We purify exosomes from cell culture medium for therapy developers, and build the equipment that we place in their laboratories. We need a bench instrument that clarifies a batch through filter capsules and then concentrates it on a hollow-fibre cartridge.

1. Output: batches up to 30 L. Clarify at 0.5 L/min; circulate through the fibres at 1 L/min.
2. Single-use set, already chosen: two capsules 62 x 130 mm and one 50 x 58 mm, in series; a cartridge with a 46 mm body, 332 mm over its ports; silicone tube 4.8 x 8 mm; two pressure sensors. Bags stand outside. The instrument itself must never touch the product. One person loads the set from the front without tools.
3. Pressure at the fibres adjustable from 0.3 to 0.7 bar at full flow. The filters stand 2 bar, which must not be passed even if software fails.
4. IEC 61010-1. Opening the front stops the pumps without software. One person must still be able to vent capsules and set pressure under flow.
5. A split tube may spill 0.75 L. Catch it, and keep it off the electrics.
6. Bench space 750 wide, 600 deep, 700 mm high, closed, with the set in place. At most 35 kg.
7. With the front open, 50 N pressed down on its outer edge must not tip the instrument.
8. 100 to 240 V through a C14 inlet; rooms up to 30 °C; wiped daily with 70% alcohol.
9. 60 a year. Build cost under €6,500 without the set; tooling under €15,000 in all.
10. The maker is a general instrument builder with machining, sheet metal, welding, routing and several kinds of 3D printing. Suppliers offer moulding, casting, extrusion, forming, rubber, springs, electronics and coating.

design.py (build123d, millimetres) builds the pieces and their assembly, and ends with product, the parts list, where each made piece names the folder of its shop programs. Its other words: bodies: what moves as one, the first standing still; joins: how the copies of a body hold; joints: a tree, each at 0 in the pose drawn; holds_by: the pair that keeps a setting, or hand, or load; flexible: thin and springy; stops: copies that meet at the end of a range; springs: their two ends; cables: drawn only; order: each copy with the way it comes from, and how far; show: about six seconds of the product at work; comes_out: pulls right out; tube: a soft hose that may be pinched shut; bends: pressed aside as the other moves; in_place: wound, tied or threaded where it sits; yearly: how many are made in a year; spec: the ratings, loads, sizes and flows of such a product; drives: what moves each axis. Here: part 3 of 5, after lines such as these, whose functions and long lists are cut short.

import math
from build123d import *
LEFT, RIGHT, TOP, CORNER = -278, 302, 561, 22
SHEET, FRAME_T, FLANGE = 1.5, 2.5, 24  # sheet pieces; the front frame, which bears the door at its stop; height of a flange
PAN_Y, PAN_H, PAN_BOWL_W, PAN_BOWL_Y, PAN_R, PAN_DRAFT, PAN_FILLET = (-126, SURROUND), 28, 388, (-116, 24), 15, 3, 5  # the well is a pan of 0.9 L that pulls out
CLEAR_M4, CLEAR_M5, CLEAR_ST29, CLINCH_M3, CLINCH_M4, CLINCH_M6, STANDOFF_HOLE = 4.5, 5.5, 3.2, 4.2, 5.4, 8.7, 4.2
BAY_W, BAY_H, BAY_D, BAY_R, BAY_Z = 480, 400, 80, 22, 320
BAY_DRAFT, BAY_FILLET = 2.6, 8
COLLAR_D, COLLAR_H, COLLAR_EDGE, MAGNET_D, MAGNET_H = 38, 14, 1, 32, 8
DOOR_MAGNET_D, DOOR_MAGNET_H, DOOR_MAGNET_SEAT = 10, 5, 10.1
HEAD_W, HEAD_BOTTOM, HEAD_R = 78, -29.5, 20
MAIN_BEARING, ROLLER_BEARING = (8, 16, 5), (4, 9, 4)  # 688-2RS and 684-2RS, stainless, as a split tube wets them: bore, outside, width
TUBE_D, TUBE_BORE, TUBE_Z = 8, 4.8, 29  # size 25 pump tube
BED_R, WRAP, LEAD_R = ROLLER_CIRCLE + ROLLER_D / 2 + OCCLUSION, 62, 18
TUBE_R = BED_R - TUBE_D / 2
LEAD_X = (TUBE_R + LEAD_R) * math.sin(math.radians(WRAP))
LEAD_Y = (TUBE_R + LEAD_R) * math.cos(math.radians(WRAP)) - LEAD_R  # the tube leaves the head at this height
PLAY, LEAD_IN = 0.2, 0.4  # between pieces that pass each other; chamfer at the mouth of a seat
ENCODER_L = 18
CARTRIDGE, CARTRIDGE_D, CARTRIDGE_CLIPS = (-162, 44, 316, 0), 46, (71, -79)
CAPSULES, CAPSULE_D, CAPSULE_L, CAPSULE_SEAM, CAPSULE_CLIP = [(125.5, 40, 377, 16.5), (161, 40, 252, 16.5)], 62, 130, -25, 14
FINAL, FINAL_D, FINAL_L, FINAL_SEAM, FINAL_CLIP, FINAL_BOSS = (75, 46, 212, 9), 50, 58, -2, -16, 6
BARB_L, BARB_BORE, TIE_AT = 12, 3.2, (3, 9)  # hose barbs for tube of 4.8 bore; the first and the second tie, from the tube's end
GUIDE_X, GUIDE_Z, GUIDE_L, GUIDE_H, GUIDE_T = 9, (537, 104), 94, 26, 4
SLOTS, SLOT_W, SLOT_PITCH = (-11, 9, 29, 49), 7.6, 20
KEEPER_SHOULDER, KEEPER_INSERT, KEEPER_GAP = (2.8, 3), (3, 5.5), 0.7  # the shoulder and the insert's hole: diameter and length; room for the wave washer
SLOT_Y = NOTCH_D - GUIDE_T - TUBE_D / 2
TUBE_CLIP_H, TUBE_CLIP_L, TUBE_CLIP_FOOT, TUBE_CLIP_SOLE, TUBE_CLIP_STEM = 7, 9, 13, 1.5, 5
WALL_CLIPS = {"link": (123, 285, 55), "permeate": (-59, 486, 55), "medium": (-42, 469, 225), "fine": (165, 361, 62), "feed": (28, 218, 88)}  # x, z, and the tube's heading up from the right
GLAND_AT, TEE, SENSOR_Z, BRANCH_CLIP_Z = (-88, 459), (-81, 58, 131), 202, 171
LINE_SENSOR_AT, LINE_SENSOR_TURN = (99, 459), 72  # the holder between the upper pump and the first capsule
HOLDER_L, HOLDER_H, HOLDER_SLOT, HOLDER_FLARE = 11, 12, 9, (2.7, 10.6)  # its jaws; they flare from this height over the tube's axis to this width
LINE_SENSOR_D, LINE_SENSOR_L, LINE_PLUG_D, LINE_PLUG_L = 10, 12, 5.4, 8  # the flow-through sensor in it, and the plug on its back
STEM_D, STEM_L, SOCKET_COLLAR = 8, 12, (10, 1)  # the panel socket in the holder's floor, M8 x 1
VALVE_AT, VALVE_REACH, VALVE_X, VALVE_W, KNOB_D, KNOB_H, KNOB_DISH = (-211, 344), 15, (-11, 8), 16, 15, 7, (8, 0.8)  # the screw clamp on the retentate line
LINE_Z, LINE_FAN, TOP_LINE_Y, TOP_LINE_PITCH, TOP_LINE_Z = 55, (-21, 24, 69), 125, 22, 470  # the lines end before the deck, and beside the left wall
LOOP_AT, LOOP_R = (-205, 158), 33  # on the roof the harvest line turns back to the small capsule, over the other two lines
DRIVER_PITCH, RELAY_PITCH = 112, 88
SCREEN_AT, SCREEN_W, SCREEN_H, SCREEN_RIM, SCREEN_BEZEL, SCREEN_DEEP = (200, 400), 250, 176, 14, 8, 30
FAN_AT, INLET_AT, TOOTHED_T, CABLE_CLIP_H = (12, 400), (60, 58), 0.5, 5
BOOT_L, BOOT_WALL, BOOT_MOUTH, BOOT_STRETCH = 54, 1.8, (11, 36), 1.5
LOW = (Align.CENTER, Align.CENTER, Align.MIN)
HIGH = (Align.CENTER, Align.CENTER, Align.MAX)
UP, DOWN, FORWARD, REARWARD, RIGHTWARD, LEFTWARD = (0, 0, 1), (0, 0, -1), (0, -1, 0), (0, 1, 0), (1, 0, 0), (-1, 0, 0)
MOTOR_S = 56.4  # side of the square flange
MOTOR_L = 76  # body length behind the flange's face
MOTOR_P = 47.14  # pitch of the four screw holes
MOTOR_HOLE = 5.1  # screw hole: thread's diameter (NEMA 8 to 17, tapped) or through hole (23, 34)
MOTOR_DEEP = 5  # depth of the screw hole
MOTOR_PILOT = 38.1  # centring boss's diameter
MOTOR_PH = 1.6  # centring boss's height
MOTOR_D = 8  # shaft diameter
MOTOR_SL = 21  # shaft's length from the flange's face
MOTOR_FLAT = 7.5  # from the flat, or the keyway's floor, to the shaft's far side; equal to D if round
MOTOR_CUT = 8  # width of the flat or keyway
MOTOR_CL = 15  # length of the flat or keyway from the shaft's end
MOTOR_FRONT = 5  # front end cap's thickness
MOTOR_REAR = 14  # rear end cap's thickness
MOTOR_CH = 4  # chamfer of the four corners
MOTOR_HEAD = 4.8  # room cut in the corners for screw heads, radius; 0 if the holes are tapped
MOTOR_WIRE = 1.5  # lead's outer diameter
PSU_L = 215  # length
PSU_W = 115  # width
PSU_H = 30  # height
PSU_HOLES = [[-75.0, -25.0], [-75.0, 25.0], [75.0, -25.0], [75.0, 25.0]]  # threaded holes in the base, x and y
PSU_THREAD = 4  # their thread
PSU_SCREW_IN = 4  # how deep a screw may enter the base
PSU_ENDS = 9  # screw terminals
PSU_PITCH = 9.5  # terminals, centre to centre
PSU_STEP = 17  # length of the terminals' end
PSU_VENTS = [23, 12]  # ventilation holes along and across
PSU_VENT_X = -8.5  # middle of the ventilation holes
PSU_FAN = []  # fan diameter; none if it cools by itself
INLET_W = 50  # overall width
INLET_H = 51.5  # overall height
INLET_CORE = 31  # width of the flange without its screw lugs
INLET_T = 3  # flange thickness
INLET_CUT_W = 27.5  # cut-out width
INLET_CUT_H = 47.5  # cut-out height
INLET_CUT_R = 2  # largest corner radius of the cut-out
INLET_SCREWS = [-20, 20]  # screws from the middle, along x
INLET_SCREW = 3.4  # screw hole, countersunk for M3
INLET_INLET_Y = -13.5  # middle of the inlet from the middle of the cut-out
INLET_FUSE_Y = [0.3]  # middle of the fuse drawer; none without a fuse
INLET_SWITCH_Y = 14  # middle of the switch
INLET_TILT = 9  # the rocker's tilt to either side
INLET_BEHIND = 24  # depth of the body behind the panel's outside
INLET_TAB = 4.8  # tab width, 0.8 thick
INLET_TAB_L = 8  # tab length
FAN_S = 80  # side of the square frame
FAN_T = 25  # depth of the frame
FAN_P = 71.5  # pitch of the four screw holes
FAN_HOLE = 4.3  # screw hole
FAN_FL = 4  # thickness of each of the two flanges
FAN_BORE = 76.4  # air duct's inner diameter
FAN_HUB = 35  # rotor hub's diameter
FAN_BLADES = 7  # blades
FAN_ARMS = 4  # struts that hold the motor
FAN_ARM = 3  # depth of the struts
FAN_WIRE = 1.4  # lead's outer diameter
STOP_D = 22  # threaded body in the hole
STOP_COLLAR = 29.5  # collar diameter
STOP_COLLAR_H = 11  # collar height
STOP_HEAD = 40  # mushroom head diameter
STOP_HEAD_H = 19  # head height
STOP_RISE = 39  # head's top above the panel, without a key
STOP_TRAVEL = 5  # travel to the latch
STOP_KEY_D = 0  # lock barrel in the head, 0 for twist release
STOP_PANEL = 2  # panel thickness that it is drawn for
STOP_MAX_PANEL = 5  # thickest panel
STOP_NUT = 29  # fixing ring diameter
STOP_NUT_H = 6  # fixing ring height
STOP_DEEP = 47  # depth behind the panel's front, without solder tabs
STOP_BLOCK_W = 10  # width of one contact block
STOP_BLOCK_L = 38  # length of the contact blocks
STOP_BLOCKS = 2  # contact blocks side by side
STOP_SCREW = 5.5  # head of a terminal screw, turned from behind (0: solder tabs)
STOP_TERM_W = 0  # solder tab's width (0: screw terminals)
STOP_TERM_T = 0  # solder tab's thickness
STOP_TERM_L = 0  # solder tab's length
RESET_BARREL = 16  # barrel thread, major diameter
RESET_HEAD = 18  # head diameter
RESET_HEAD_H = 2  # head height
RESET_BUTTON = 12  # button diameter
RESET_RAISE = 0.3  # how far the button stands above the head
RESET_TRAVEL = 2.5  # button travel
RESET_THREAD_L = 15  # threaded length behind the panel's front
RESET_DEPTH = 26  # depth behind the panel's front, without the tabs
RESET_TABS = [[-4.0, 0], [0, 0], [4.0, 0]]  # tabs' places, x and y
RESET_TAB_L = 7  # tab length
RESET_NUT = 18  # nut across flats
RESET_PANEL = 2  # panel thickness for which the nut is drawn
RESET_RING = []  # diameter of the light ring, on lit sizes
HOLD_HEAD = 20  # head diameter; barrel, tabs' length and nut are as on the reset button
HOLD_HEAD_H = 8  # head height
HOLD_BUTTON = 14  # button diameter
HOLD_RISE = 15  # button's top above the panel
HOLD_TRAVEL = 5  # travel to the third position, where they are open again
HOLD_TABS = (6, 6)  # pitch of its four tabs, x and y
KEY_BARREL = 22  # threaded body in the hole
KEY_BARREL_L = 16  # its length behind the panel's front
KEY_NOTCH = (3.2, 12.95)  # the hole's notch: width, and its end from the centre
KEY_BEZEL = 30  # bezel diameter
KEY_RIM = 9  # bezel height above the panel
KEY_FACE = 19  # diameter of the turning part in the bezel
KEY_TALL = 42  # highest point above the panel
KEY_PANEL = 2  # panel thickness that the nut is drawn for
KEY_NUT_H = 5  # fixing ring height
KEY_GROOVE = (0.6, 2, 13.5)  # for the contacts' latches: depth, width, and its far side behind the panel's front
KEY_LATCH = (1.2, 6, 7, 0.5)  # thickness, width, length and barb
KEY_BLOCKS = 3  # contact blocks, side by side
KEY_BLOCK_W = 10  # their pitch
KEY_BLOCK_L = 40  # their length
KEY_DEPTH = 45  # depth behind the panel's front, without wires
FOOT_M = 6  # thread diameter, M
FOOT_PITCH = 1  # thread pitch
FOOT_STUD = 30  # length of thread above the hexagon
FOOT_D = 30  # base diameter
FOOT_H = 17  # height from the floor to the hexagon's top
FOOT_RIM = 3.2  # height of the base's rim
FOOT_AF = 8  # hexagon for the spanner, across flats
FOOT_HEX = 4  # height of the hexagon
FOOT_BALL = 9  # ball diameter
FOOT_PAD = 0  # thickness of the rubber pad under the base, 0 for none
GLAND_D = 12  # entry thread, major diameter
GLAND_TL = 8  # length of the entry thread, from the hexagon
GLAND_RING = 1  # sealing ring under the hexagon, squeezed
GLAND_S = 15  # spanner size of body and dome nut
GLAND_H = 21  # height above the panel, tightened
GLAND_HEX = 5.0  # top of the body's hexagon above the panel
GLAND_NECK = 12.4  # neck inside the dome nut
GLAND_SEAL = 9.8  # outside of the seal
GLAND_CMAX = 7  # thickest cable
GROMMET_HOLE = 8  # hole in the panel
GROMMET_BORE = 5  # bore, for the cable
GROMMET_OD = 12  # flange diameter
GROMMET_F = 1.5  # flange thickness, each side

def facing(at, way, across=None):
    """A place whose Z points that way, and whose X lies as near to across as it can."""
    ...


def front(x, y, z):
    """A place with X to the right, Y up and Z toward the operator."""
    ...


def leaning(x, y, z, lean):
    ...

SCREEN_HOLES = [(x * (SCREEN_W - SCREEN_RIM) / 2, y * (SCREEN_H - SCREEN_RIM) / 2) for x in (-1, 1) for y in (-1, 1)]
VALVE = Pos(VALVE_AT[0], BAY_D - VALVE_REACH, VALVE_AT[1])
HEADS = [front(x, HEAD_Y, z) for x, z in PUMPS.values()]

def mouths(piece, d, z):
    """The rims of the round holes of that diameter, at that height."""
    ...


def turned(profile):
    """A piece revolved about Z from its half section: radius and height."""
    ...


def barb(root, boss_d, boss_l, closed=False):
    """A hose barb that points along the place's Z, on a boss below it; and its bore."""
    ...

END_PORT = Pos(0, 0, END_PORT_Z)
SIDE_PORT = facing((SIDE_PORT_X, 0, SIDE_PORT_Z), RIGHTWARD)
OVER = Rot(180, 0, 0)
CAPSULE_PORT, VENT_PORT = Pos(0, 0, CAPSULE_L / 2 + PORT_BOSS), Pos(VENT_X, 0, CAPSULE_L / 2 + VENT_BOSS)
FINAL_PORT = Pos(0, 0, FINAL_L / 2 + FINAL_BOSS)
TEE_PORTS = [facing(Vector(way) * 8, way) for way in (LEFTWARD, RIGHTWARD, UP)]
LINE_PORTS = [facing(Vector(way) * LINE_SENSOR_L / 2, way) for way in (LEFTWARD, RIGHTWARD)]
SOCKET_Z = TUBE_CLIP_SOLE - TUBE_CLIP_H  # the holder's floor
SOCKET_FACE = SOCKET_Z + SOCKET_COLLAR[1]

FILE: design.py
def make_line_sensor():
    """The medium flows through it along X, and wets its diaphragm; its plug points to -Z."""
    ports = [barb(place, TUBE_D, LINE_SENSOR_L / 2) for place in LINE_PORTS]
    with BuildPart() as sensor:
        Cylinder(LINE_SENSOR_D / 2, LINE_SENSOR_L, rotation=(0, 90, 0))
        split(bisect_by=Plane.XY.offset(SOCKET_FACE))
        with Locations((0, 0, SOCKET_FACE)):
            Cylinder(LINE_PLUG_D / 2, LINE_PLUG_L, align=HIGH)
        chamfer(sensor.edges().group_by(Axis.Z)[0], 2 * LEAD_IN)
        add([port for port, _ in ports])
        add([bore for _, bore in ports], mode=Mode.SUBTRACT)
    return sensor.part


def make_sensor_socket():
    """The flats of its collar lie between the holder's jaws, and clock its contacts."""
    across, high = SOCKET_COLLAR
    with BuildPart() as socket:
        with BuildSketch(Plane.XY.offset(SOCKET_Z)):
            Circle(across / 2)
            Rectangle(across, HOLDER_SLOT - PLAY, mode=Mode.INTERSECT)
        extrude(amount=high)
        with Locations((0, 0, SOCKET_Z)):
            Cylinder(STEM_D / 2, STEM_L, align=HIGH)
        with Locations((0, 0, SOCKET_FACE)):
            Hole((LINE_PLUG_D + PLAY) / 2, LINE_PLUG_L + 0.5)
        chamfer(mouths(socket, LINE_PLUG_D + PLAY, SOCKET_FACE), LEAD_IN)
    return socket.part


LEAD_PLUG_L, SENSOR_PLUG_L, PLUG_NOSE, LEAD_D, LEAD_IN_PLUG, LEAD_BEHIND = 32, 34, 6, 4, 8, 12
GLAND = front(GLAND_AT[0], BAY_D, GLAND_AT[1])
PLUGS = facing((-124, 48, 391), (0.33, -0.3, 0.9))


def make_lead_plug():
    bore = [(LEAD_D / 2, LEAD_PLUG_L), (LEAD_D / 2, LEAD_PLUG_L - LEAD_IN_PLUG), (0, LEAD_PLUG_L - LEAD_IN_PLUG)]
    return turned([(0, -PLUG_NOSE), (3, -PLUG_NOSE), (3, 0), (4, 0), (4, 3), (4.8, 3), (4.8, 14), (4, 14), (4, 16), (4.5, 16), (4.5, 22), (3, 25), (2.6, LEAD_PLUG_L), *bore])


def make_sensor_plug():
    ribs = [(r, 9 + 3 * k + dz) for k in range(4) for r, dz in ((5.5, 0), (4.4, 0), (4.4, 1.2), (5.5, 1.2))]
    return turned([(0, PLUG_NOSE + 1), (3, PLUG_NOSE + 1), (3, 0), (5.5, 0), *ribs, (5.5, 22), (3, 26), (2, SENSOR_PLUG_L), (0, SENSOR_PLUG_L)])


# ---------------------------------------------------------------- the tubes' ways: a point, or a point with its heading
def heading(place):
    return Plane(place).z_dir


def off(port):
    """A tube that is pushed on this barb and leaves it."""
    return [(port.position + heading(port) * far, heading(port)) for far in (0.5, BARB_L + 1)]


def back(way):
    return [(step[0], -step[1]) if len(step) == 2 else step for step in way[::-1]]


def onto(port):
    return back(off(port))


def through(clip, length=TUBE_CLIP_L):
    along = Plane(clip).x_dir
    return [(clip.position + along * far, along) for far in (-length / 2, length / 2)]


def slot(k, z):
    """Upward through one slot of a guide."""
    return [(Vector(SLOTS[k], SLOT_Y, z + far), Vector(UP)) for far in (-GUIDE_H / 2, GUIDE_H / 2)]


def pumped(head):
    """From left to right over the rollers."""
    touch = Vector(0, TUBE_R).rotate(Axis.Z, -WRAP)
    half = [(touch.X, touch.Y, -WRAP), (LEAD_X, LEAD_Y, 0), (HEAD_W / 2 + 1, LEAD_Y, 0)]
    steps = [(-x, y, -turn) for x, y, turn in half[::-1]] + [(0, TUBE_R, 0)] + half
    places = [Plane(head * Location((x, y, TUBE_Z), (0, 0, turn))) for x, y, turn in steps]
    return [(place.origin, place.x_dir) for place in places]


def on_back_wall(x, z, angle):
    """A tube clip whose tube heads that many degrees up from the right."""
    return front(x, BAY_D - TUBE_CLIP_H, z) * Rot(0, 0, angle)


def on_side_wall(out, along, at, y):
    """A tube clip on the bay's wall that lies that way, at that distance along it and that depth."""
    out, draft = Vector(out), math.radians(BAY_DRAFT)
    inward = -out * math.cos(draft) + Vector(FORWARD) * math.sin(draft)
    foot = Vector(0, y, BAY_Z) + out * ((BAY_W if out.X else BAY_H) / 2 - y * math.tan(draft))
    foot = Vector(foot.X, y, at) if out.X else Vector(at, y, foot.Z)
    return facing(foot + inward * TUBE_CLIP_H, inward, along)


def tail(port, way, length):
    """The place of the fitting that ends a short tube, which bends that way just past its barb."""
    way = Vector(way).normalized()
    bend = port.position + heading(port) * (BARB_L + 1) + (heading(port) + way).normalized() * 12
    return facing(bend + way * length, way)


SIDE_CLIPS = {
    "floor": on_side_wall(DOWN, RIGHTWARD, 183, 36), "low": on_side_wall(RIGHTWARD, UP, 254, 45), "middle": on_side_wall(RIGHTWARD, UP, 331, 45),
    "high": on_side_wall(RIGHTWARD, UP, 413, 45), "roof": on_side_wall(UP, LEFTWARD, 144, 45), "spare": on_side_wall(UP, LEFTWARD, -117, 60),
}
BACK_CLIPS = {name: on_back_wall(*at) for name, at in WALL_CLIPS.items()}
TUBE_CLIPS = SIDE_CLIPS | BACK_CLIPS
LINE_SENSOR = on_back_wall(*LINE_SENSOR_AT, LINE_SENSOR_TURN)
LINE_IN, LINE_OUT = (LINE_SENSOR * port for port in LINE_PORTS)
FIBRES, COARSE, FINE, LAST = leaning(*CARTRIDGE), leaning(*CAPSULES[0]), leaning(*CAPSULES[1]), leaning(*FINAL)
TEE_LEFT, TEE_RIGHT, TEE_TOP = (Pos(TEE) * port for port in TEE_PORTS)
SENSOR = Pos(TEE[0], TEE[1], SENSOR_Z)
VENT_ENDS = [tail(COARSE * VENT_PORT, (0.5, -0.36, 0.79), 35), tail(FINE * VENT_PORT, (0.03, -0.25, 0.97), 35)]
SAMPLE_END = tail(FIBRES * OVER * SIDE_PORT, (0.96, -0.1, -0.26), 66)
PINCH_CLAMPS = [VENT_ENDS[0] * Pos(0, 0, -21) * Rot(0, 0, 130), VENT_ENDS[1] * Pos(0, 0, -21) * Rot(0, 0, 100), SAMPLE_END * Pos(0, 0, -44) * Rot(0, 0, 90)]
TOP_ENDS = {k: facing((LEFT - TUBE_D, TOP_LINE_Y + k * TOP_LINE_PITCH, TOP_LINE_Z), DOWN) for k in (0, 2)}
WELL_ENDS = {k: facing((x, PAN_Y[0] - 4, LINE_Z), FORWARD) for k, x in zip((0, 2, 3), LINE_FAN)}
ARCHES = [[(-25, 20, 569), (-60, 40, 578), (-130, 72, 579)], [(-5, 22, 577), (-50, 50, 588), (-125, 86, 587)], [(17, 26, 578), (-30, 58, 593), (-118, 100, 593)], [(38, 26, 574), (2, 56, 594), (-100, 112, 598)]]


ROOF_LINE_Z = TOP + TUBE_D / 2 + PLAY


def arch(k):
    """Through the upper guide, and over to the left."""
    return slot(k, GUIDE_Z[0]) + ARCHES[k]


def out_at_top(k):
    """On over the hood, and down its left wall."""
    end = TOP_ENDS[k].position
    flat = [(Vector(x, end.Y, ROOF_LINE_Z), Vector(LEFTWARD)) for x in (LOOP_AT[0], LEFT + CORNER)]
    return arch(k) + flat + [(Vector(end.X, end.Y, TOP - CORNER - TUBE_D / 2), Vector(DOWN))] + onto(TOP_ENDS[k] * OVER)


def roof_loop():
    """Out through the last slot of the upper guide, and in again through the second."""
    centre = Vector(*LOOP_AT, ROOF_LINE_Z + TUBE_D + PLAY)
    turn = [(centre + Vector(0, LOOP_R).rotate(Axis.Z, angle), Vector(LEFTWARD).rotate(Axis.Z, angle)) for angle in (-25, 65, 155)]
    return arch(3) + turn + back(arch(1))


def out_below(k):
    """Through the lower guide, and forward over the pan."""
    return back(slot(k, GUIDE_Z[1])) + [(Vector(SLOTS[k], -26, LINE_Z), Vector(FORWARD))] + onto(WELL_ENDS[k] * OVER)


def straight_into(end, length):
    return [(end.position - heading(end) * far, heading(end)) for far in (length, 0.5)]


def clips(*names):
    return [step for name in names for step in through(TUBE_CLIPS[name])]

HOSES = {
    "Medium hose": back(out_at_top(2)) + [(20, 20, 506), (2, 42, 495), (-20, 64, 487)] + clips("medium") + [(-58, 68, 450), (-63, 60, 432), (-51, 53, 416)] + pumped(HEADS[0])
    + [(70, 55, 409), (86, 65, 417)] + onto(LINE_IN),
    "Coarse hose": off(LINE_OUT) + [(114, 67, 491), (132, 53, 497), (149, 43, 487)] + onto(COARSE * CAPSULE_PORT),
    "Link hose": off(COARSE * OVER * CAPSULE_PORT) + [(97, 48, 272), (106, 64, 267)] + clips("link") + [(145, 74, 326)] + clips("fine") + [(177, 68, 379), (192, 55, 378), (194, 43, 360)] + onto(FINE * CAPSULE_PORT),
    "Harvest hose": off(FINE * OVER * CAPSULE_PORT) + [(134, 39, 146), (152, 37, 131)] + clips("floor") + [(212, 40, 140), (226, 44, 180)] + clips("low", "middle", "high")
    + [(230, 45, 465), (214, 46, 501), (183, 45, 511)] + clips("roof") + [(103, 36, 508), (66, 16, 508)] + roof_loop()
    + [(5, 20, 507), (-14, 46, 503), (-36, 58, 492), (-53, 60, 477), (-70, 70, 451), (-93, 73, 424), (-101, 74, 399), (-88, 75, 371), (-57, 75, 357), (-18, 75, 355), (26, 75, 349), (57, 70, 332), (78, 56, 302)]
    + onto(LAST * FINAL_PORT),
    "Filtrate hose": off(LAST * OVER * FINAL_PORT) + [(60, 30, 141)] + out_below(3),
    "Feed hose": back(out_below(2)) + [(28, 22, 145), (28, 54, 182)] + clips("feed") + [(35, 69, 239), (46, 60, 259), (44, 52, 282)] + back(pumped(HEADS[1]))
    + [(-69, 52, 277), (-63, 56, 249), (-36, 60, 222), (-16, 62, 186), (-21, 60, 152), (-42, 58, 134)] + onto(TEE_RIGHT),
    "Inlet hose": off(TEE_LEFT) + [(Vector(-143, 50, TEE[2]), Vector(-1, -0.25, 0).normalized())] + onto(FIBRES * OVER * END_PORT),
    "Retentate hose": off(FIBRES * END_PORT) + [(-171, 47, 497), (-190, 54, 499), (-213, 64, 479), (-220, 67, 436), (-215, 65, 385)] + through(VALVE * Rot(0, 90, 0), VALVE_W)
    + [(-215, 62, 230), (-210, 52, 178), (-189, 36, 143), (-150, 26, 132), (-88, 22, 133), (Vector(-30, 12, 135), Vector(RIGHTWARD))] + out_below(0),
    "Permeate hose": off(FIBRES * SIDE_PORT) + [(-98, 47, 432), (-80, 55, 444), (-70, 67, 467)] + clips("permeate") + [(-44, 62, 502), (-27, 36, 506), (-14, 16, 512)] + out_at_top(0),
    "Sensor hose": [off(TEE_TOP)[0], onto(SENSOR * OVER)[-1]],
    "Sample hose": off(FIBRES * OVER * SIDE_PORT) + straight_into(SAMPLE_END, 66),
    "Coarse vent hose": off(COARSE * VENT_PORT) + straight_into(VENT_ENDS[0], 35),
    "Fine vent hose": off(FINE * VENT_PORT) + straight_into(VENT_ENDS[1], 35),
}
TWICE_TIED = {"Coarse hose": (-1,), "Link hose": (0, -1), "Coarse vent hose": (0,), "Fine vent hose": (0,)}  # the ends that have a second tie
TIES = [
    (name, facing(point + way * inward * far, way * inward, FORWARD if abs(way.Y) < 0.9 else UP))
    for name, steps in HOSES.items() for end, inward in ((0, 1), (-1, -1)) for point, way in [steps[end]] for far in TIE_AT[: 1 + (end in TWICE_TIED.get(name, ()))]
]


def laid(steps, d, bore=0):
    """A tube or lead laid along its way in near-circular spans."""
    points = [Vector(step[0] if len(step) == 2 else step) for step in steps]
    chords = [(b - a).normalized() for a, b in zip(points, points[1:])]
    ways = [step[1] if len(step) == 2 else (chords[k - 1] + chords[k]).normalized() for k, step in enumerate(steps)]
    with BuildPart() as tube:
        with BuildLine():
            for a, b, u, v, chord in zip(points, points[1:], ways, ways[1:], chords):
                if min(u.dot(chord), v.dot(chord)) > 0.999999:
                    Line(a, b)
                else:
                    handle = (b - a).length * 2 / 3 / (1 + math.cos(math.radians(u.get_angle(v)) / 2))
                    Bezier(a, a + u * handle, b - v * handle, b)
        with BuildSketch(Plane(origin=points[0], z_dir=ways[0])):
            Circle(d / 2)
            if bore:
                Circle(bore / 2, mode=Mode.SUBTRACT)
        sweep()
    return tube.part


def hose(name):
    return laid(HOSES[name], TUBE_D, TUBE_BORE)


def make_panel_lead():
    """From behind the gland, which grips its sleeve, to its plug."""
    inside = [(GLAND.position + heading(GLAND) * far, heading(GLAND)) for far in (-LEAD_BEHIND, GLAND_H + 1)]
    plug = [(PLUGS.position + heading(PLUGS) * (LEAD_PLUG_L - far), -heading(PLUGS)) for far in (-1, LEAD_IN_PLUG)]
    with BuildPart() as lead:
        add(laid(inside + [(-97, 44, 450)] + plug, LEAD_D))
        with Locations(GLAND):
            Cylinder(GLAND_CMAX / 2 + 0.05, GLAND_H, align=LOW)
    return lead.part


def make_medium_hose():
    return hose("Medium hose")


def make_coarse_hose():
    return hose("Coarse hose")


def make_link_hose():
    return hose("Link hose")


def make_harvest_hose():
    return hose("Harvest hose")


def make_filtrate_hose():
    return hose("Filtrate hose")


def make_feed_hose():
    return hose("Feed hose")


def make_inlet_hose():
    return hose("Inlet hose")


def make_retentate_hose():
    return hose("Retentate hose")


def make_permeate_hose():
    return hose("Permeate hose")


def make_sensor_hose():
    return hose("Sensor hose")


def make_sample_hose():
    return hose("Sample hose")


def make_coarse_vent_hose():
    return hose("Coarse vent hose")


def make_fine_vent_hose():
    return hose("Fine vent hose")


# ================================================================ bought units and standard parts
def make_motor_encoder():
    with BuildPart() as encoder:
        with BuildSketch(Plane.XY.offset(-MOTOR_L)):
            RegularPolygon(23, 8, major_radius=False, rotation=22.5)
        extrude(amount=-ENCODER_L)
        chamfer(encoder.edges().group_by(Axis.Z)[0], 2)
    return encoder.part


DRIVER_FOOT, DRIVER_ROW, DRIVER_PLUG_H = 3, 31.5, 19
DRIVER_PLUGS = {"supply": 36, "motor": -36, "encoder": -12, "signal": 12}


def make_stepper_driver():
    with BuildPart() as driver:
        Box(DRIVER_PITCH + 8, 75.5, DRIVER_FOOT, align=LOW)
        with Locations((0, -6.75, 0)):
            Box(100, 62, 34, align=LOW)
            with Locations((0, 0, 34)):
                with GridLocations(7, 0, 12, 1):
                    Box(3, 44, 2, mode=Mode.SUBTRACT)
        with Locations(*[(x, DRIVER_ROW, 0) for x in DRIVER_PLUGS.values()]):
            Box(21, 11, DRIVER_PLUG_H, align=LOW)  # keyed terminal plugs
        with GridLocations(DRIVER_PITCH, 0, 2, 1):
            Hole(CLEAR_M4 / 2)
    return driver.part


RELAY_H = 48
RELAY_PLUGS = {"supply": (-16.5, 29), "stop": (-5.5, 29), "door": (5.5, 29), "reset": (16.5, 29), "upper": (-16.5, -29), "lower": (-5.5, -29), "board": (5.5, -29), "limit": (16.5, -29)}


def make_safety_relay():
    with BuildPart() as relay:
        Box(45, RELAY_PITCH + 10, DRIVER_FOOT, align=LOW)
        Box(45, 75, RELAY_H - 8, align=LOW)
        Box(45, 42, RELAY_H + 16, align=LOW)
        with Locations(*RELAY_PLUGS.values()):
            Box(10, 12, RELAY_H, align=LOW)
        with GridLocations(0, RELAY_PITCH, 1, 2):
            Hole(CLEAR_M4 / 2)
    return relay.part


def make_touch_computer():
    with BuildPart() as computer:
        with BuildSketch():
            RectangleRounded(SCREEN_W, SCREEN_H, 8)
        extrude(amount=SCREEN_BEZEL)
        chamfer(computer.edges().group_by(Axis.Z)[-1], 1.5)
        with BuildSketch():
            RectangleRounded(SCREEN_W - 2 * SCREEN_RIM, SCREEN_H - 2 * SCREEN_RIM, 3)
        extrude(amount=-SCREEN_DEEP)
        with Locations((0, 0, SCREEN_BEZEL)):
            Box(219, 138, 1, align=HIGH, mode=Mode.SUBTRACT)
        with Locations(*SCREEN_HOLES):
            Cylinder(2, 6, align=LOW, mode=Mode.SUBTRACT)
    return computer.part


def make_touch_glass():
    with BuildPart() as glass:
        with Locations((0, 0, SCREEN_BEZEL)):
            Box(217, 136, 1, align=HIGH)
    return glass.part


def make_reed_switch():
    return turned([(0, 0), (3, 0), (3, 24.5), (2.5, 25), (0, 25)])


def make_door_magnet():
    return turned([(0, 0), (DOOR_MAGNET_D / 2, 0), (DOOR_MAGNET_D / 2, DOOR_MAGNET_H), (0, DOOR_MAGNET_H)])


def make_keeper_washer():
    waves, strip, into = 3, 0.15, 0.1
    rise = KEEPER_GAP + 2 * into - strip
    crests = lambda d: [Vector(d / 2, 0, rise * (1 + math.cos(math.tau * waves * k / 24)) / 2 - into).rotate(Axis.Z, 15 * k) for k in range(24)]
    with BuildPart() as washer:
        extrude(Face.make_surface_from_curves(*[Edge.make_spline(crests(d), periodic=True) for d in (4.4, 5.7)]), strip, dir=UP)
    return washer.part


def make_cable_clip():
    """The cable runs along X through the origin; the adhesive pad lies at -Z."""
    with BuildPart() as clip:
        with BuildSketch(Plane.YZ):
            Circle(3.7)
            with Locations((0, -CABLE_CLIP_H)):
                Rectangle(16, 1.8, align=(Align.CENTER, Align.MIN))
            Circle(2.5, mode=Mode.SUBTRACT)
            with Locations((0, 3)):
                Rectangle(1, 3, mode=Mode.SUBTRACT)
        extrude(amount=5, both=True)
    return clip.part


def make_pot_magnet():
    r = MAGNET_D / 2
    return turned([(2.75, 0), (r, 0), (r, MAGNET_H), (r - 2, MAGNET_H), (r - 2, MAGNET_H - 1), (r - 3, MAGNET_H - 1), (r - 3, MAGNET_H), (6.1, MAGNET_H), (2.75, MAGNET_H - 3.35)])


def ring(bore, outside, length, start=0):
    return turned([(bore / 2, start), (outside / 2, start), (outside / 2, start + length), (bore / 2, start + length)])


def race(bore, outside, width):
    with BuildPart() as piece:
        add(ring(bore, outside, width))
        chamfer(piece.edges().filter_by(GeomType.CIRCLE), 0.15)
    return piece.part


def make_main_inner_ring():
    return race(MAIN_BEARING[0], 10.6, MAIN_BEARING[2])


def make_main_outer_ring():
    return race(10.8, MAIN_BEARING[1], MAIN_BEARING[2])


def make_roller_inner_ring():
    return race(ROLLER_BEARING[0], 5.6, ROLLER_BEARING[2])


def make_roller_outer_ring():
    return race(5.8, ROLLER_BEARING[1], ROLLER_BEARING[2])


def plain_pin(d, length):
    return turned([(0, 0), (0.4 * d, 0), (d / 2, d / 10), (d / 2, length - d / 10), (0.4 * d, length), (0, length)])


def grooved_pin(d, length):
    """ISO 8745: three tapering grooves in its lower half."""
    with BuildPart() as pin:
        add(plain_pin(d, length))
        with PolarLocations(d / 2, 3):
            Cone(d / 10, d / 50, length / 2, align=LOW, mode=Mode.SUBTRACT)
    return pin.part


def screw(d, length, head, key):
    """head: its half section from the shank to the top; key: the socket across its flats."""
    with BuildPart() as piece:
        add(turned([(0, -length), (0.39 * d, -length), (d / 2, 0.12 * d - length), *head, (0, head[-1][1])]))
        with BuildSketch(Plane.XY.offset(head[-1][1])):
            RegularPolygon(key / 2, 6, major_radius=False)
        extrude(amount=-0.4 * d, mode=Mode.SUBTRACT)
    return piece.part


def cap_screw(d, length):
    across, key = {4: (7, 3), 5: (8.5, 4)}[d]
    return screw(d, length, [(d / 2, 0), (across / 2, 0), (across / 2, 0.9 * d), (across / 2 - d / 10, d)], key)


def button_screw(d, length):
    return screw(d, length, [(d / 2, 0), (0.95 * d, 0), (0.95 * d, 0.08 * d), (0.86 * d, 0.22 * d), (0.66 * d, 0.42 * d), (0.39 * d, 0.55 * d)], {3: 2, 4: 2.5}[d])


def tapping_screw(d, length):
    with BuildPart() as piece:
        add(turned([(0, -length), (0.1 * d, -length), (d / 2, 0.8 * d - length), (d / 2, 0), (0.95 * d, 0), (0.95 * d, 0.48 * d), (0.62 * d, 0.83 * d), (0, 0.83 * d)]))
        with Locations((0, 0, 0.83 * d)):
            Box(d, d / 5, d, mode=Mode.SUBTRACT)
            Box(d / 5, d, d, mode=Mode.SUBTRACT)
    return piece.part


def shoulder_screw(d, length, shoulder, head):
    """Z = 0 is the shoulder's end; shoulder and head are a diameter and a height."""
    (r, low), (rim, high) = ((across / 2, height) for across, height in (shoulder, head))
    with BuildPart() as piece:
        add(turned([(0, -length), (0.39 * d, -length), (d / 2, 0.12 * d - length), (d / 2, 0), (r, 0), (r, low), (rim, low), (rim, low + high - d / 10), (rim - d / 10, low + high), (0, low + high)]))
        with Locations((0, 0, low + high)):
            Box(2 * rim, d / 4, high, mode=Mode.SUBTRACT)
    return piece.part


def make_inlet_screw():
    return screw(3, 8, [(1.5, -1.86), (3.36, 0)], 2)


def make_magnet_screw():
    return screw(5, 25, [(2.5, -3.1), (5.6, 0)], 3)


def make_set_screw():
    return screw(4, 4, [(2, 0)], 2)


def hex_nut(d=4, across=7, height=3.2):
    with BuildPart() as nut:
        with BuildSketch():
            RegularPolygon(across / 2, 6, major_radius=False)
            Circle(d / 2, mode=Mode.SUBTRACT)
        extrude(amount=height)
    return nut.part


def clinch_nut(d, shank, across, height):
    return turned([(d / 2, -0.9), (shank / 2, -0.9), (shank / 2, 0), (across / 2, 0), (across / 2, height), (d / 2, height)])


def make_earth_stud():
    return turned([(0, 0), (2, 0), (2, 15.5), (1.55, 16), (0, 16)])


def motor_helper(top, tall):
    """A length of the body behind the flange, with room for the screw heads."""
    with BuildPart() as block:
        with Locations((0, 0, top - tall / 2)):
            Box(MOTOR_S, MOTOR_S, tall)
        chamfer(block.edges().filter_by(Axis.Z), MOTOR_CH)
        if MOTOR_HEAD:
            for a in (45, 135, 225, 315):
                with Locations(Location((0, 0, 0), (0, 0, a)) * Location((MOTOR_P * 0.7071, 0, top - tall / 2))):
                    Cylinder(MOTOR_HEAD, tall, mode=Mode.SUBTRACT)
                    Box(MOTOR_S, 2 * MOTOR_HEAD, tall, align=(Align.MIN, Align.CENTER, Align.CENTER), mode=Mode.SUBTRACT)
    return block.part


def make_motor_caps():
    with BuildPart() as caps:
        with Locations((0, 0, -MOTOR_FRONT / 2)):
            Box(MOTOR_S, MOTOR_S, MOTOR_FRONT)
        chamfer(caps.edges().filter_by(Axis.Z), MOTOR_CH)
        with Locations((0, 0, MOTOR_PH / 2)):
            Cylinder(MOTOR_PILOT / 2, MOTOR_PH)
        with Locations((0, 0, MOTOR_PH)):
            Hole(MOTOR_D / 2 + 0.1, MOTOR_PH + MOTOR_FRONT - 1)
            CounterBoreHole(MOTOR_D / 2 + 0.1, MOTOR_D * 0.9, 0.6, MOTOR_PH + 1)  # shallow recess in front of the bearing
        with Locations(*[(x, y, 0) for x in (-MOTOR_P / 2, MOTOR_P / 2) for y in (-MOTOR_P / 2, MOTOR_P / 2)]):
            Hole(MOTOR_HOLE / 2, MOTOR_DEEP)
        add(motor_helper(MOTOR_REAR - MOTOR_L, MOTOR_REAR))
        with Locations((0, -MOTOR_S / 2, MOTOR_REAR * 0.6 - MOTOR_L)):
            Box(4 * MOTOR_WIRE + 1.5, 4, MOTOR_WIRE + 1.5, mode=Mode.SUBTRACT)  # where the leads come out
        if not MOTOR_HEAD:
            with Locations(*[(x, y, -MOTOR_L + 0.6) for x in (-MOTOR_P / 2, MOTOR_P / 2) for y in (-MOTOR_P / 2, MOTOR_P / 2)]):
                Cylinder((MOTOR_S - MOTOR_P) / 4, 1.2, mode=Mode.SUBTRACT)  # the case screws' heads lie in these
    return caps.part


def make_motor_stator():
    return motor_helper(-MOTOR_FRONT, MOTOR_L - MOTOR_FRONT - MOTOR_REAR)


def make_motor_shaft():
    low = 1.2 - MOTOR_FRONT
    with BuildPart() as shaft:
        with Locations((0, 0, (MOTOR_SL + low) / 2)):
            Cylinder(MOTOR_D / 2, MOTOR_SL - low)
        chamfer(shaft.edges().group_by(Axis.Z)[-1], 0.06 * MOTOR_D)
        if MOTOR_FLAT < MOTOR_D:
            with Locations((0, MOTOR_FLAT - MOTOR_D / 2, MOTOR_SL - MOTOR_CL / 2)):
                Box(MOTOR_CUT, MOTOR_D, MOTOR_CL, align=(Align.CENTER, Align.MIN, Align.CENTER), mode=Mode.SUBTRACT)
    return shaft.part


def make_motor_leads():
    with BuildPart() as leads:
        with Locations(*[Location((k * MOTOR_WIRE * 1.05, -MOTOR_S / 2 - 5, MOTOR_REAR * 0.6 - MOTOR_L), (90, 0, 0)) for k in (-1.5, -0.5, 0.5, 1.5)]):
            Cylinder(MOTOR_WIRE / 2, 14)
    return leads.part


def make_power_supply():
    edge = PSU_L / 2 - PSU_STEP  # the cover ends here, the terminals begin
    side = -PSU_W / 2 + 3 + PSU_ENDS * PSU_PITCH / 2  # middle of the terminals
    low = Align.CENTER, Align.CENTER, Align.MIN
    with BuildPart() as supply:
        with Locations((-PSU_STEP / 2, 0, 0)):
            Box(PSU_L - PSU_STEP, PSU_W, PSU_H, align=low)
        Box(PSU_L, PSU_W, 1.5, align=low)
        with Locations((edge + PSU_STEP / 2 - 1, side, 0)):
            Box(PSU_STEP - 2, PSU_ENDS * PSU_PITCH + 1.5, PSU_H - 13, align=low)
        with Locations(*[(edge + PSU_STEP / 2 - 1, side + (k - PSU_ENDS / 2) * PSU_PITCH, 0) for k in range(PSU_ENDS + 1)]):
            Box(PSU_STEP - 2, 1.5, PSU_H - 5, align=low)
        with Locations(*[(edge + PSU_STEP / 2, side + (k + 0.5 - PSU_ENDS / 2) * PSU_PITCH, PSU_H - 13) for k in range(PSU_ENDS)]):
            Cylinder(PSU_PITCH * 0.35, 2.5, align=low)  # terminal screws
        with Locations(*[(edge + PSU_STEP / 2, side + (k + 0.5 - PSU_ENDS / 2) * PSU_PITCH, PSU_H - 10.5) for k in range(PSU_ENDS)]):
            Box(PSU_PITCH * 0.6, 1, 1.6, mode=Mode.SUBTRACT)
        with Locations(Location((edge, PSU_W / 2 - 5, PSU_H / 2), (0, 90, 0))):
            Cylinder(2.5, 4, align=low)  # trims the output voltage
        with Locations((PSU_VENT_X, 0, PSU_H)):
            with GridLocations(8, 8, *PSU_VENTS):
                Cylinder(2.5, 2, mode=Mode.SUBTRACT)
        for fan in PSU_FAN:
            with BuildSketch(Plane.XY.offset(PSU_H)):
                with Locations((-PSU_L / 2 + fan / 2 + 8, 0)):
                    for r in (1, 0.78, 0.56):
                        Circle(r * fan / 2)
                        Circle(r * fan / 2 - 4, mode=Mode.SUBTRACT)
                    Rectangle(fan, 3, mode=Mode.SUBTRACT)
                    Rectangle(3, fan, mode=Mode.SUBTRACT)
            extrude(amount=-1, mode=Mode.SUBTRACT)
        with Locations(*[(x, y, 0) for x, y in PSU_HOLES]):
            Cylinder(PSU_THREAD / 2, PSU_SCREW_IN, align=low, mode=Mode.SUBTRACT)
    return supply.part


def make_terminal_cover():
    edge = PSU_L / 2 - PSU_STEP
    with BuildPart() as cover:
        with Locations((edge + 0.3, -PSU_W / 2 + 3 + PSU_ENDS * PSU_PITCH / 2, PSU_H - 0.5)):
            Box(PSU_STEP - 0.3, PSU_ENDS * PSU_PITCH + 1.5, 1.2, align=(Align.MIN, Align.CENTER, Align.MAX))
        with Locations((PSU_L / 2, -PSU_W / 2 + 3 + PSU_ENDS * PSU_PITCH / 2, PSU_H - 0.5)):
            Box(1.2, PSU_ENDS * PSU_PITCH + 1.5, 7, align=(Align.MAX, Align.CENTER, Align.MAX))
    return cover.part


def make_mains_inlet():
    floor = INLET_T - 16.5  # the pins stand on it
    with BuildPart() as inlet:
        with BuildSketch():
            RectangleRounded(INLET_CORE, INLET_H, 2)
            for x in INLET_SCREWS:
                with Locations((x, 0)):
                    Circle(INLET_W / 2 - abs(x))
            make_hull()
        extrude(amount=INLET_T)
        with BuildSketch():
            RectangleRounded(INLET_CUT_W - 0.4, INLET_CUT_H - 0.4, INLET_CUT_R + 0.3)
        extrude(amount=-INLET_BEHIND)
        with BuildSketch(Plane.XY.offset(INLET_T)):
            with Locations((0, INLET_INLET_Y)):
                Polygon((-12.3, -8.3), (12.3, -8.3), (12.3, 3.3), (7.3, 8.3), (-7.3, 8.3), (-12.3, 3.3), align=None)
        extrude(amount=-16.5, mode=Mode.SUBTRACT)
        with Locations((-7, INLET_INLET_Y - 2, floor - 0.5), (7, INLET_INLET_Y - 2, floor - 0.5), (0, INLET_INLET_Y + 2, floor - 0.5)):
            Box(2, 4, 15.5, align=(Align.CENTER, Align.CENTER, Align.MIN))
        with Locations((-7, INLET_INLET_Y - 2, -INLET_BEHIND), (7, INLET_INLET_Y - 2, -INLET_BEHIND), (0, INLET_INLET_Y + 2, -INLET_BEHIND), *[(x, INLET_SWITCH_Y + y, -INLET_BEHIND) for x in (-4, 4) for y in (-3.5, 3.5)]):
            Box(0.8, INLET_TAB, 2 * INLET_TAB_L)
        with Locations((0, INLET_SWITCH_Y, INLET_T)):
            Box(19.2, 13, 18, mode=Mode.SUBTRACT)  # the rocker's well
        for x in INLET_SCREWS:
            with Locations((x, 0, INLET_T)):
                CounterSinkHole(INLET_SCREW / 2, 3.2)
        for y in INLET_FUSE_Y:
            with BuildSketch(Plane.XY.offset(INLET_T)):
                with Locations((0, y)):
                    Rectangle(24, 8)
                    Rectangle(23, 7, mode=Mode.SUBTRACT)
                with Locations((0, y - 3)):
                    Rectangle(7, 2)  # notch to pull the drawer out
            extrude(amount=-1.5, mode=Mode.SUBTRACT)
    return inlet.part


def make_mains_rocker():
    with BuildPart() as rocker:
        with BuildSketch(Plane.XZ):
            Polygon((-8.8, 3.2), (0, 1.8), (8.8, 3.2), (8.2, -3), (-8.2, -3), align=None)
        extrude(amount=6.3, both=True)
    return rocker.part.moved(Location((0, INLET_SWITCH_Y, INLET_T - 1), (0, -INLET_TILT, 0)))


def make_inlet_boot():
    """It is stretched over the inlet's body, and covers all its tabs."""
    width, height = INLET_CUT_W - 0.4 - BOOT_STRETCH, INLET_CUT_H - 0.4 - BOOT_STRETCH
    with BuildPart() as boot:
        with BuildSketch(Plane.XY.offset(-SHEET)):
            RectangleRounded(width + 2 * BOOT_WALL, height + 2 * BOOT_WALL, INLET_CUT_R + 0.3 + BOOT_WALL)
        extrude(amount=SHEET - BOOT_L)
        with BuildSketch():
            RectangleRounded(width, height, INLET_CUT_R + 0.3)
        extrude(amount=BOOT_WALL - BOOT_L, mode=Mode.SUBTRACT)
        with BuildSketch():
            RectangleRounded(*BOOT_MOUTH, 4)
        extrude(amount=-BOOT_L, mode=Mode.SUBTRACT)
    return boot.part


def make_grommet():
    r, hole, rim = GROMMET_BORE / 2, GROMMET_HOLE / 2, GROMMET_OD / 2
    return turned([(r, GROMMET_F), (rim, GROMMET_F), (rim, 0), (hole, 0), (hole, -FRAME_T), (rim, -FRAME_T), (rim, -FRAME_T - GROMMET_F), (r, -FRAME_T - GROMMET_F)][::-1])


def make_fan_frame():
    with BuildPart() as frame:
        with BuildSketch(Plane.XY, Plane.XY.offset(FAN_T - FAN_FL)):
            RectangleRounded(FAN_S, FAN_S, (FAN_S - FAN_P) * 0.42)
        extrude(amount=FAN_FL)
        with Locations((0, 0, FAN_T / 2)):
            Cylinder(FAN_S / 2 - 0.2, FAN_T)
            Cylinder(FAN_BORE / 2, FAN_T, mode=Mode.SUBTRACT)
        with Locations((0, 0, FAN_ARM / 2)):
            Cylinder(FAN_HUB / 2, FAN_ARM)  # motor's base, with the circuit board inside
        reach = (FAN_BORE + 1 - FAN_HUB) / 2 + 1
        for k in range(FAN_ARMS):
            with Locations(Location((0, 0, 0), (0, 0, 360 / FAN_ARMS * k - 90)) * Location((FAN_HUB / 2 - 1 + reach / 2, 0, FAN_ARM / 2))):
                Box(reach, 2 * FAN_WIRE + 1.4, FAN_ARM)
        with Locations(*[(x, y, FAN_T / 2) for x in (-FAN_P / 2, FAN_P / 2) for y in (-FAN_P / 2, FAN_P / 2)]):
            Cylinder(FAN_HOLE / 2, FAN_T, mode=Mode.SUBTRACT)
        with Locations((0, -FAN_HUB / 2 + 1 - FAN_S / 2, FAN_WIRE / 2)):
            Box(2 * FAN_WIRE + 0.1, FAN_S, FAN_WIRE + 0.1, mode=Mode.SUBTRACT)  # the leads' channel, out through the flange
    return frame.part


def make_fan_rotor():
    low, high = FAN_ARM + 0.4, FAN_T - 0.5
    tall, tip = high - low - 0.8, FAN_BORE / 2 - 0.012 * FAN_S - 0.1
    with BuildPart() as blade:
        for r, lean in ((FAN_HUB / 2 - 0.6, 48), (tip + 2, 28)):
            c, s = math.cos(math.radians(lean)), math.sin(math.radians(lean))
            half = tall / s / 2 * 0.94
            with BuildSketch(Plane((r, 0, (low + high) / 2), (0, c, s), (1, 0, 0))):
                with BuildLine():
                    ThreePointArc((-half, 0), (0, half * 0.14 + 0.5 + FAN_S / 150), (half, 0))
                    ThreePointArc((half, 0), (0, half * 0.14), (-half, 0))
                make_face()
        loft()
        with Locations((0, 0, (low + high) / 2)):
            Cylinder(tip, high - low, mode=Mode.INTERSECT)
    with BuildPart() as rotor:
        with Locations((0, 0, (low + high) / 2)):
            Cylinder(FAN_HUB / 2, high - low)
        fillet(rotor.edges().group_by(Axis.Z)[-1], FAN_HUB * 0.04)
        for k in range(FAN_BLADES):
            add(blade.part.rotate(Axis.Z, 360 / FAN_BLADES * k))
    return rotor.part


def make_fan_leads():
    start, end = -FAN_HUB / 2 + 0.9, -FAN_S / 2 - 12
    with BuildPart() as leads:
        with Locations(*[Location((x, (start + end) / 2, FAN_WIRE / 2), (90, 0, 0)) for x in (-FAN_WIRE / 2, FAN_WIRE / 2)]):
            Cylinder(FAN_WIRE / 2 - 0.02, start - end)
    return leads.part


def make_stop_body():
    with BuildPart() as body:
        Cylinder(STOP_COLLAR / 2, STOP_COLLAR_H, align=(Align.CENTER, Align.CENTER, Align.MIN))
        fillet(body.edges().group_by(Axis.Z)[-1], 1.2)
        Cylinder(STOP_D / 2, STOP_MAX_PANEL + STOP_NUT_H + 2, rotation=(180, 0, 0), align=(Align.CENTER, Align.CENTER, Align.MIN))
        with Locations((0, 0, STOP_COLLAR_H)):
            Cylinder(0.41 * STOP_D + 0.15, 2 * STOP_TRAVEL + 2, mode=Mode.SUBTRACT)  # the head's stem slides here
    return body.part


def make_stop_head():
    with BuildPart() as head:
        with Locations((0, 0, STOP_RISE - STOP_HEAD_H / 2)):
            Cylinder(STOP_HEAD / 2, STOP_HEAD_H)
        fillet(head.edges().group_by(Axis.Z)[-1], 0.5 * STOP_HEAD_H)
        fillet(head.edges().group_by(Axis.Z)[0], 1.5)
        with Locations((0, 0, STOP_COLLAR_H - 0.8)):
            Cylinder(0.41 * STOP_D, STOP_RISE - STOP_COLLAR_H - 2, align=(Align.CENTER, Align.CENTER, Align.MIN))
        if STOP_KEY_D:
            with Locations((0, 0, STOP_RISE - 1)):
                Cylinder(STOP_KEY_D / 2, 5, align=(Align.CENTER, Align.CENTER, Align.MIN))
            with Locations((0, 0, STOP_RISE + 4)):
                Box(2, 0.55 * STOP_KEY_D, 6, mode=Mode.SUBTRACT)  # keyway
        else:
            with BuildSketch(Plane.XY.offset(STOP_RISE)):  # arrows that show the way to turn
                for a in (0, 120, 240):
                    SlotArc(CenterArc((0, 0), 0.19 * STOP_HEAD, a, 60), 0.035 * STOP_HEAD)
                    with Locations(Location((0.19 * STOP_HEAD * math.cos(math.radians(a)), 0.19 * STOP_HEAD * math.sin(math.radians(a)), 0), (0, 0, a + 30))):
                        RegularPolygon(0.07 * STOP_HEAD, 3)
            extrude(amount=-0.7, mode=Mode.SUBTRACT)
    return head.part


def make_stop_nut():
    with BuildPart() as nut:
        with Locations((0, 0, -STOP_PANEL - STOP_NUT_H / 2)):
            Cylinder(STOP_NUT / 2, STOP_NUT_H)
            with PolarLocations(STOP_NUT / 2, 12):
                Cylinder(0.05 * STOP_NUT, STOP_NUT_H, mode=Mode.SUBTRACT)
            Cylinder(STOP_D / 2, STOP_NUT_H, mode=Mode.SUBTRACT)
    return nut.part


def make_stop_contacts():
    top = -STOP_MAX_PANEL - STOP_NUT_H - 2
    with BuildPart() as contacts:
        with Locations((0, 0, top - 3)):
            Box(STOP_COLLAR, STOP_COLLAR, 6)  # coupling on the body's end
        fillet(contacts.edges().filter_by(Axis.Z), 2)
        with Locations((0, 0, (top - 6 - STOP_DEEP) / 2)):
            with GridLocations(STOP_BLOCK_W, 0, STOP_BLOCKS, 1):
                Box(STOP_BLOCK_W - 0.3, STOP_BLOCK_L, STOP_DEEP + top - 6)
        if STOP_SCREW:
            with GridLocations(STOP_BLOCK_W, STOP_BLOCK_L, STOP_BLOCKS, 2):
                with Locations((0, 0, 8 - STOP_DEEP)):
                    Box(4.5, 12, 4.5, mode=Mode.SUBTRACT)  # the wire goes in at the block's end
            with GridLocations(STOP_BLOCK_W, STOP_BLOCK_L - 10, STOP_BLOCKS, 2):
                with Locations((0, 0, -STOP_DEEP)):
                    Cylinder(STOP_SCREW / 2 + 0.5, 6, mode=Mode.SUBTRACT)
                with Locations((0, 0, 2.2 - STOP_DEEP)):
                    Cylinder(STOP_SCREW / 2, 2.4)  # terminal screw, sunk
                with Locations((0, 0, 1 - STOP_DEEP)):
                    Box(STOP_SCREW, 1, 1.6, mode=Mode.SUBTRACT)
        else:
            with Locations((0, 0, -STOP_DEEP - STOP_TERM_L / 2)):
                with GridLocations(STOP_BLOCK_W, STOP_BLOCK_L - 1.6 * STOP_TERM_W, STOP_BLOCKS, 2):
                    Box(STOP_TERM_W, STOP_TERM_T, STOP_TERM_L)
    return contacts.part


def make_reset_body():
    with BuildPart() as body:
        with Locations((0, 0, RESET_HEAD_H / 2)):
            Cylinder(RESET_HEAD / 2, RESET_HEAD_H)
        chamfer(body.edges().sort_by(Axis.Z)[-1], 0.8)
        with Locations((0, 0, -RESET_THREAD_L / 2)):
            Cylinder(RESET_BARREL / 2, RESET_THREAD_L)
        with Locations((0, 0, -RESET_DEPTH / 2)):
            Cylinder(RESET_BARREL / 2 - 1, RESET_DEPTH)  # plastic switch block
        with Locations(*[(x, y, -RESET_DEPTH - RESET_TAB_L / 2) for x, y in RESET_TABS]):
            Box(0.5, 2.2 if RESET_BARREL < 14 else 2.8, RESET_TAB_L)
        with Locations(*[Location((x, y, -RESET_DEPTH - RESET_TAB_L + 2), (0, 90, 0)) for x, y in RESET_TABS]):
            Cylinder(0.6, 1, mode=Mode.SUBTRACT)
        for ring in RESET_RING:  # light ring round the button
            with Locations((0, 0, RESET_HEAD_H)):
                Cylinder(ring / 2, 0.5, mode=Mode.SUBTRACT)
        with Locations((0, 0, RESET_HEAD_H - 2.6 - RESET_TRAVEL)):
            Cylinder(RESET_BUTTON / 2 + 0.1, 9, align=(Align.CENTER, Align.CENTER, Align.MIN), mode=Mode.SUBTRACT)
    return body.part


def make_reset_button():
    with BuildPart() as button:
        with Locations((0, 0, RESET_HEAD_H - 2.5)):
            Cylinder(RESET_BUTTON / 2, 2.5 + RESET_RAISE, align=(Align.CENTER, Align.CENTER, Align.MIN))
        fillet(button.edges().sort_by(Axis.Z)[-1], 0.25)
    return button.part


def make_reset_nut():
    with BuildPart() as nut:
        with BuildSketch(Plane.XY.offset(-RESET_PANEL)):
            RegularPolygon(RESET_NUT / 2, 6, major_radius=False)
            Circle(RESET_BARREL / 2 + 0.04, mode=Mode.SUBTRACT)
        extrude(amount=-3)
    return nut.part


def make_hold_body():
    with BuildPart() as body:
        Cylinder(HOLD_HEAD / 2, HOLD_HEAD_H, align=LOW)
        fillet(body.edges().sort_by(Axis.Z)[-1], 1.5)
        Cylinder(RESET_BARREL / 2, RESET_THREAD_L, align=HIGH)
        Cylinder(RESET_BARREL / 2 - 1, RESET_DEPTH, align=HIGH)  # switch block
        with Locations((0, 0, -RESET_DEPTH)):
            with GridLocations(*HOLD_TABS, 2, 2):
                Box(0.5, 2.8, RESET_TAB_L, align=HIGH)
        with Locations((0, 0, HOLD_HEAD_H)):
            Hole(HOLD_BUTTON / 2 + 0.1, HOLD_TRAVEL + 2)
    return body.part


def make_hold_button():
    with BuildPart() as button:
        with Locations((0, 0, HOLD_RISE)):
            Cylinder(HOLD_BUTTON / 2, HOLD_RISE - HOLD_HEAD_H + 2, align=HIGH)
        fillet(button.edges().sort_by(Axis.Z)[-1], 1.5)
    return button.part


def make_key_head():
    with BuildPart() as head:
        Cylinder(KEY_BEZEL / 2, KEY_RIM, align=LOW)
        chamfer(head.edges().group_by(Axis.Z)[-1], 1.5)
        Cylinder(KEY_BARREL / 2, KEY_BARREL_L, align=HIGH)
        with Locations((0, KEY_BARREL / 2 + 0.5, 0)):
            Box(KEY_NOTCH[0] - PLAY, 2.4, 0.7 * KEY_PANEL, align=HIGH)  # lug that sits in the hole's notch
        with Locations((0, 0, KEY_RIM)):
            Hole(KEY_FACE / 2 + 0.15, KEY_RIM - 2)  # pocket for the turning part
        with Locations((0, 0, -KEY_BARREL_L)):
            Cylinder(8, KEY_BARREL_L - 2, align=LOW, mode=Mode.SUBTRACT)
        add(ring(KEY_BARREL - 2 * KEY_GROOVE[0], KEY_BEZEL, KEY_GROOVE[1], -KEY_GROOVE[2]), mode=Mode.SUBTRACT)
    return head.part


def make_key_nut():
    with BuildPart() as nut:
        with BuildSketch(Plane.XY.offset(-KEY_PANEL)):
            Circle(14.3)
            Circle(KEY_BARREL / 2, mode=Mode.SUBTRACT)
            with PolarLocations(14.6, 12):
                Circle(1.2, mode=Mode.SUBTRACT)  # grips for the ring spanner
        extrude(amount=-KEY_NUT_H)
    return nut.part


def make_key_lock():
    with BuildPart() as lock:
        with Locations((0, 0, 2)):
            Cylinder(KEY_FACE / 2, KEY_RIM - 0.5, align=LOW)
        chamfer(lock.edges().group_by(Axis.Z)[-1], 0.6)
        with BuildSketch(Plane.YZ):  # the key
            with Locations((0, KEY_RIM)):
                Rectangle(8, KEY_TALL - KEY_RIM - 12, align=(Align.CENTER, Align.MIN))
            with Locations((0, KEY_TALL - 10)):
                RectangleRounded(24, 20, 7)
            with Locations((0, KEY_TALL - 5)):
                Circle(2.5, mode=Mode.SUBTRACT)
        extrude(amount=1, both=True)
    return lock.part

def make_key_contacts():
    top, r, (thick, wide, long, barb) = -KEY_BARREL_L - 4, KEY_BARREL / 2, KEY_LATCH
    mouth, catch = top + 8, -KEY_GROOVE[2]
    with BuildPart() as contacts:
        with Locations((0, 0, top)):
            Box(KEY_BEZEL, 34, mouth - top, align=LOW)  # carrier, latched on the barrel
            with GridLocations(KEY_BLOCK_W, 0, KEY_BLOCKS, 1):
                Box(KEY_BLOCK_W - PLAY, KEY_BLOCK_L, KEY_DEPTH + top, align=HIGH)
        with Locations((0, 0, -KEY_BARREL_L)):
            Cylinder(r, KEY_BARREL_L, align=LOW, mode=Mode.SUBTRACT)
        with Locations((0, 0, mouth)):
            with GridLocations(KEY_BARREL + thick, 0, 2, 1):
                Box(thick + 2, wide + 2, long, align=HIGH, mode=Mode.SUBTRACT)
        with BuildSketch(Plane.XZ):
            Polygon((r, mouth - long), (r + thick, mouth - long), (r + thick, mouth), (r, mouth), (r - barb, catch), (r, catch), align=None)
            mirror(about=Plane.YZ)
        extrude(amount=wide / 2, both=True)
        with GridLocations(KEY_BLOCK_W, KEY_BLOCK_L - 10, KEY_BLOCKS, 2):
            with Locations((0, 0, -KEY_DEPTH)):
                Cylinder(3.3, 2, align=LOW, mode=Mode.SUBTRACT)  # terminal screws, sunk
                Box(5, 0.8, 2.6, align=LOW, mode=Mode.SUBTRACT)
        with GridLocations(KEY_BLOCK_W, KEY_BLOCK_L, KEY_BLOCKS, 2):
            with Locations((0, 0, 8 - KEY_DEPTH)):
                Box(5, 8, 4, mode=Mode.SUBTRACT)  # wire entries
    return contacts.part


def make_foot_stud():
    ball = FOOT_PAD + 3 + FOOT_BALL / 2 - FOOT_H
    with BuildPart() as stud:
        Cylinder(FOOT_M / 2, FOOT_STUD, align=(Align.CENTER, Align.CENTER, Align.MIN))
        chamfer(stud.edges().sort_by(Axis.Z)[-1], FOOT_PITCH * 0.6)
        with BuildSketch():
            RegularPolygon(FOOT_AF / 2, 6, major_radius=False)
        extrude(amount=-FOOT_HEX)
        with Locations((0, 0, ball)):
            Sphere(FOOT_BALL / 2)
            Cylinder(FOOT_BALL * 0.29, -FOOT_HEX - ball, align=(Align.CENTER, Align.CENTER, Align.MIN))
    return stud.part


def make_foot_base():
    floor = -FOOT_H
    ball = floor + FOOT_PAD + 3 + FOOT_BALL / 2
    top = ball + FOOT_BALL * 0.24  # the socket closes over the ball and holds it
    with BuildPart() as base:
        with BuildSketch(Plane.XZ):
            with BuildLine():
                Polyline((0, floor + FOOT_PAD), (FOOT_D / 2, floor + FOOT_PAD), (FOOT_D / 2, floor + FOOT_PAD + FOOT_RIM), (FOOT_BALL * 0.85, top - FOOT_BALL * 0.2), (FOOT_BALL * 0.72, top), (0, top), close=True)
            make_face()
        revolve(axis=Axis.Z)
        fillet(base.edges().filter_by(GeomType.CIRCLE).group_by(SortBy.RADIUS)[-1].sort_by(Axis.Z)[-1], FOOT_RIM * 0.4)
        if FOOT_PAD:  # the rubber pad, set in a little from the rim
            with Locations((0, 0, floor)):
                Cylinder(FOOT_D / 2 - 1, FOOT_PAD, align=(Align.CENTER, Align.CENTER, Align.MIN))
        with Locations((0, 0, ball)):
            Sphere(FOOT_BALL / 2 + 0.1, mode=Mode.SUBTRACT)
    return base.part


def gland_helper(s, z, h):
    with BuildPart() as hexagon:
        with Locations((0, 0, z)):
            Cylinder(0.578 * s, h, align=(Align.CENTER, Align.CENTER, Align.MIN))
        chamfer(hexagon.faces().sort_by(Axis.Z)[-1].edges(), 0.05 * s)
        with BuildSketch(Plane.XY.offset(z)):
            RegularPolygon(s / 2, 6, major_radius=False)
        extrude(amount=h, mode=Mode.INTERSECT)
    return hexagon.part


def make_gland_body():
    r, top, end = GLAND_D / 2, 0.66 * GLAND_H, GLAND_RING - GLAND_TL
    with BuildPart() as body:
        add(gland_helper(GLAND_S, GLAND_RING, GLAND_HEX - GLAND_RING))
        with BuildSketch(Plane.XZ):  # entry thread below, neck for the dome nut above
            Polygon((0, end), (r - 0.7, end), (r, end + 0.7), (r, GLAND_RING + 0.5), (GLAND_NECK / 2, GLAND_RING + 0.5), (GLAND_NECK / 2, top), (0, top), align=None)
        revolve(axis=Axis.Z)
        with BuildSketch(Plane.XZ):  # cable bore, and the pocket of the seal
            Polygon((0, -GLAND_TL - 1), (GLAND_CMAX / 2 + 0.4, -GLAND_TL - 1), (GLAND_CMAX / 2 + 0.4, GLAND_HEX), (GLAND_SEAL / 2, GLAND_HEX), (GLAND_SEAL / 2, top + 1), (0, top + 1), align=None)
        revolve(axis=Axis.Z, mode=Mode.SUBTRACT)
    return body.part


def make_gland_seal():
    with BuildPart() as seal:
        with BuildSketch(Plane.XZ):
            Polygon((GLAND_CMAX / 2, GLAND_HEX), (GLAND_SEAL / 2 - 0.05, GLAND_HEX), (GLAND_SEAL / 2 - 0.05, 0.7 * GLAND_H), (GLAND_CMAX / 2 + 0.6, 0.93 * GLAND_H), (GLAND_CMAX / 2, 0.93 * GLAND_H), align=None)
        revolve(axis=Axis.Z)
        with BuildSketch():  # the sealing ring under the hexagon
            Circle(GLAND_S / 2)
            Circle(GLAND_D / 2 + 0.1, mode=Mode.SUBTRACT)
        extrude(amount=GLAND_RING)
    return seal.part
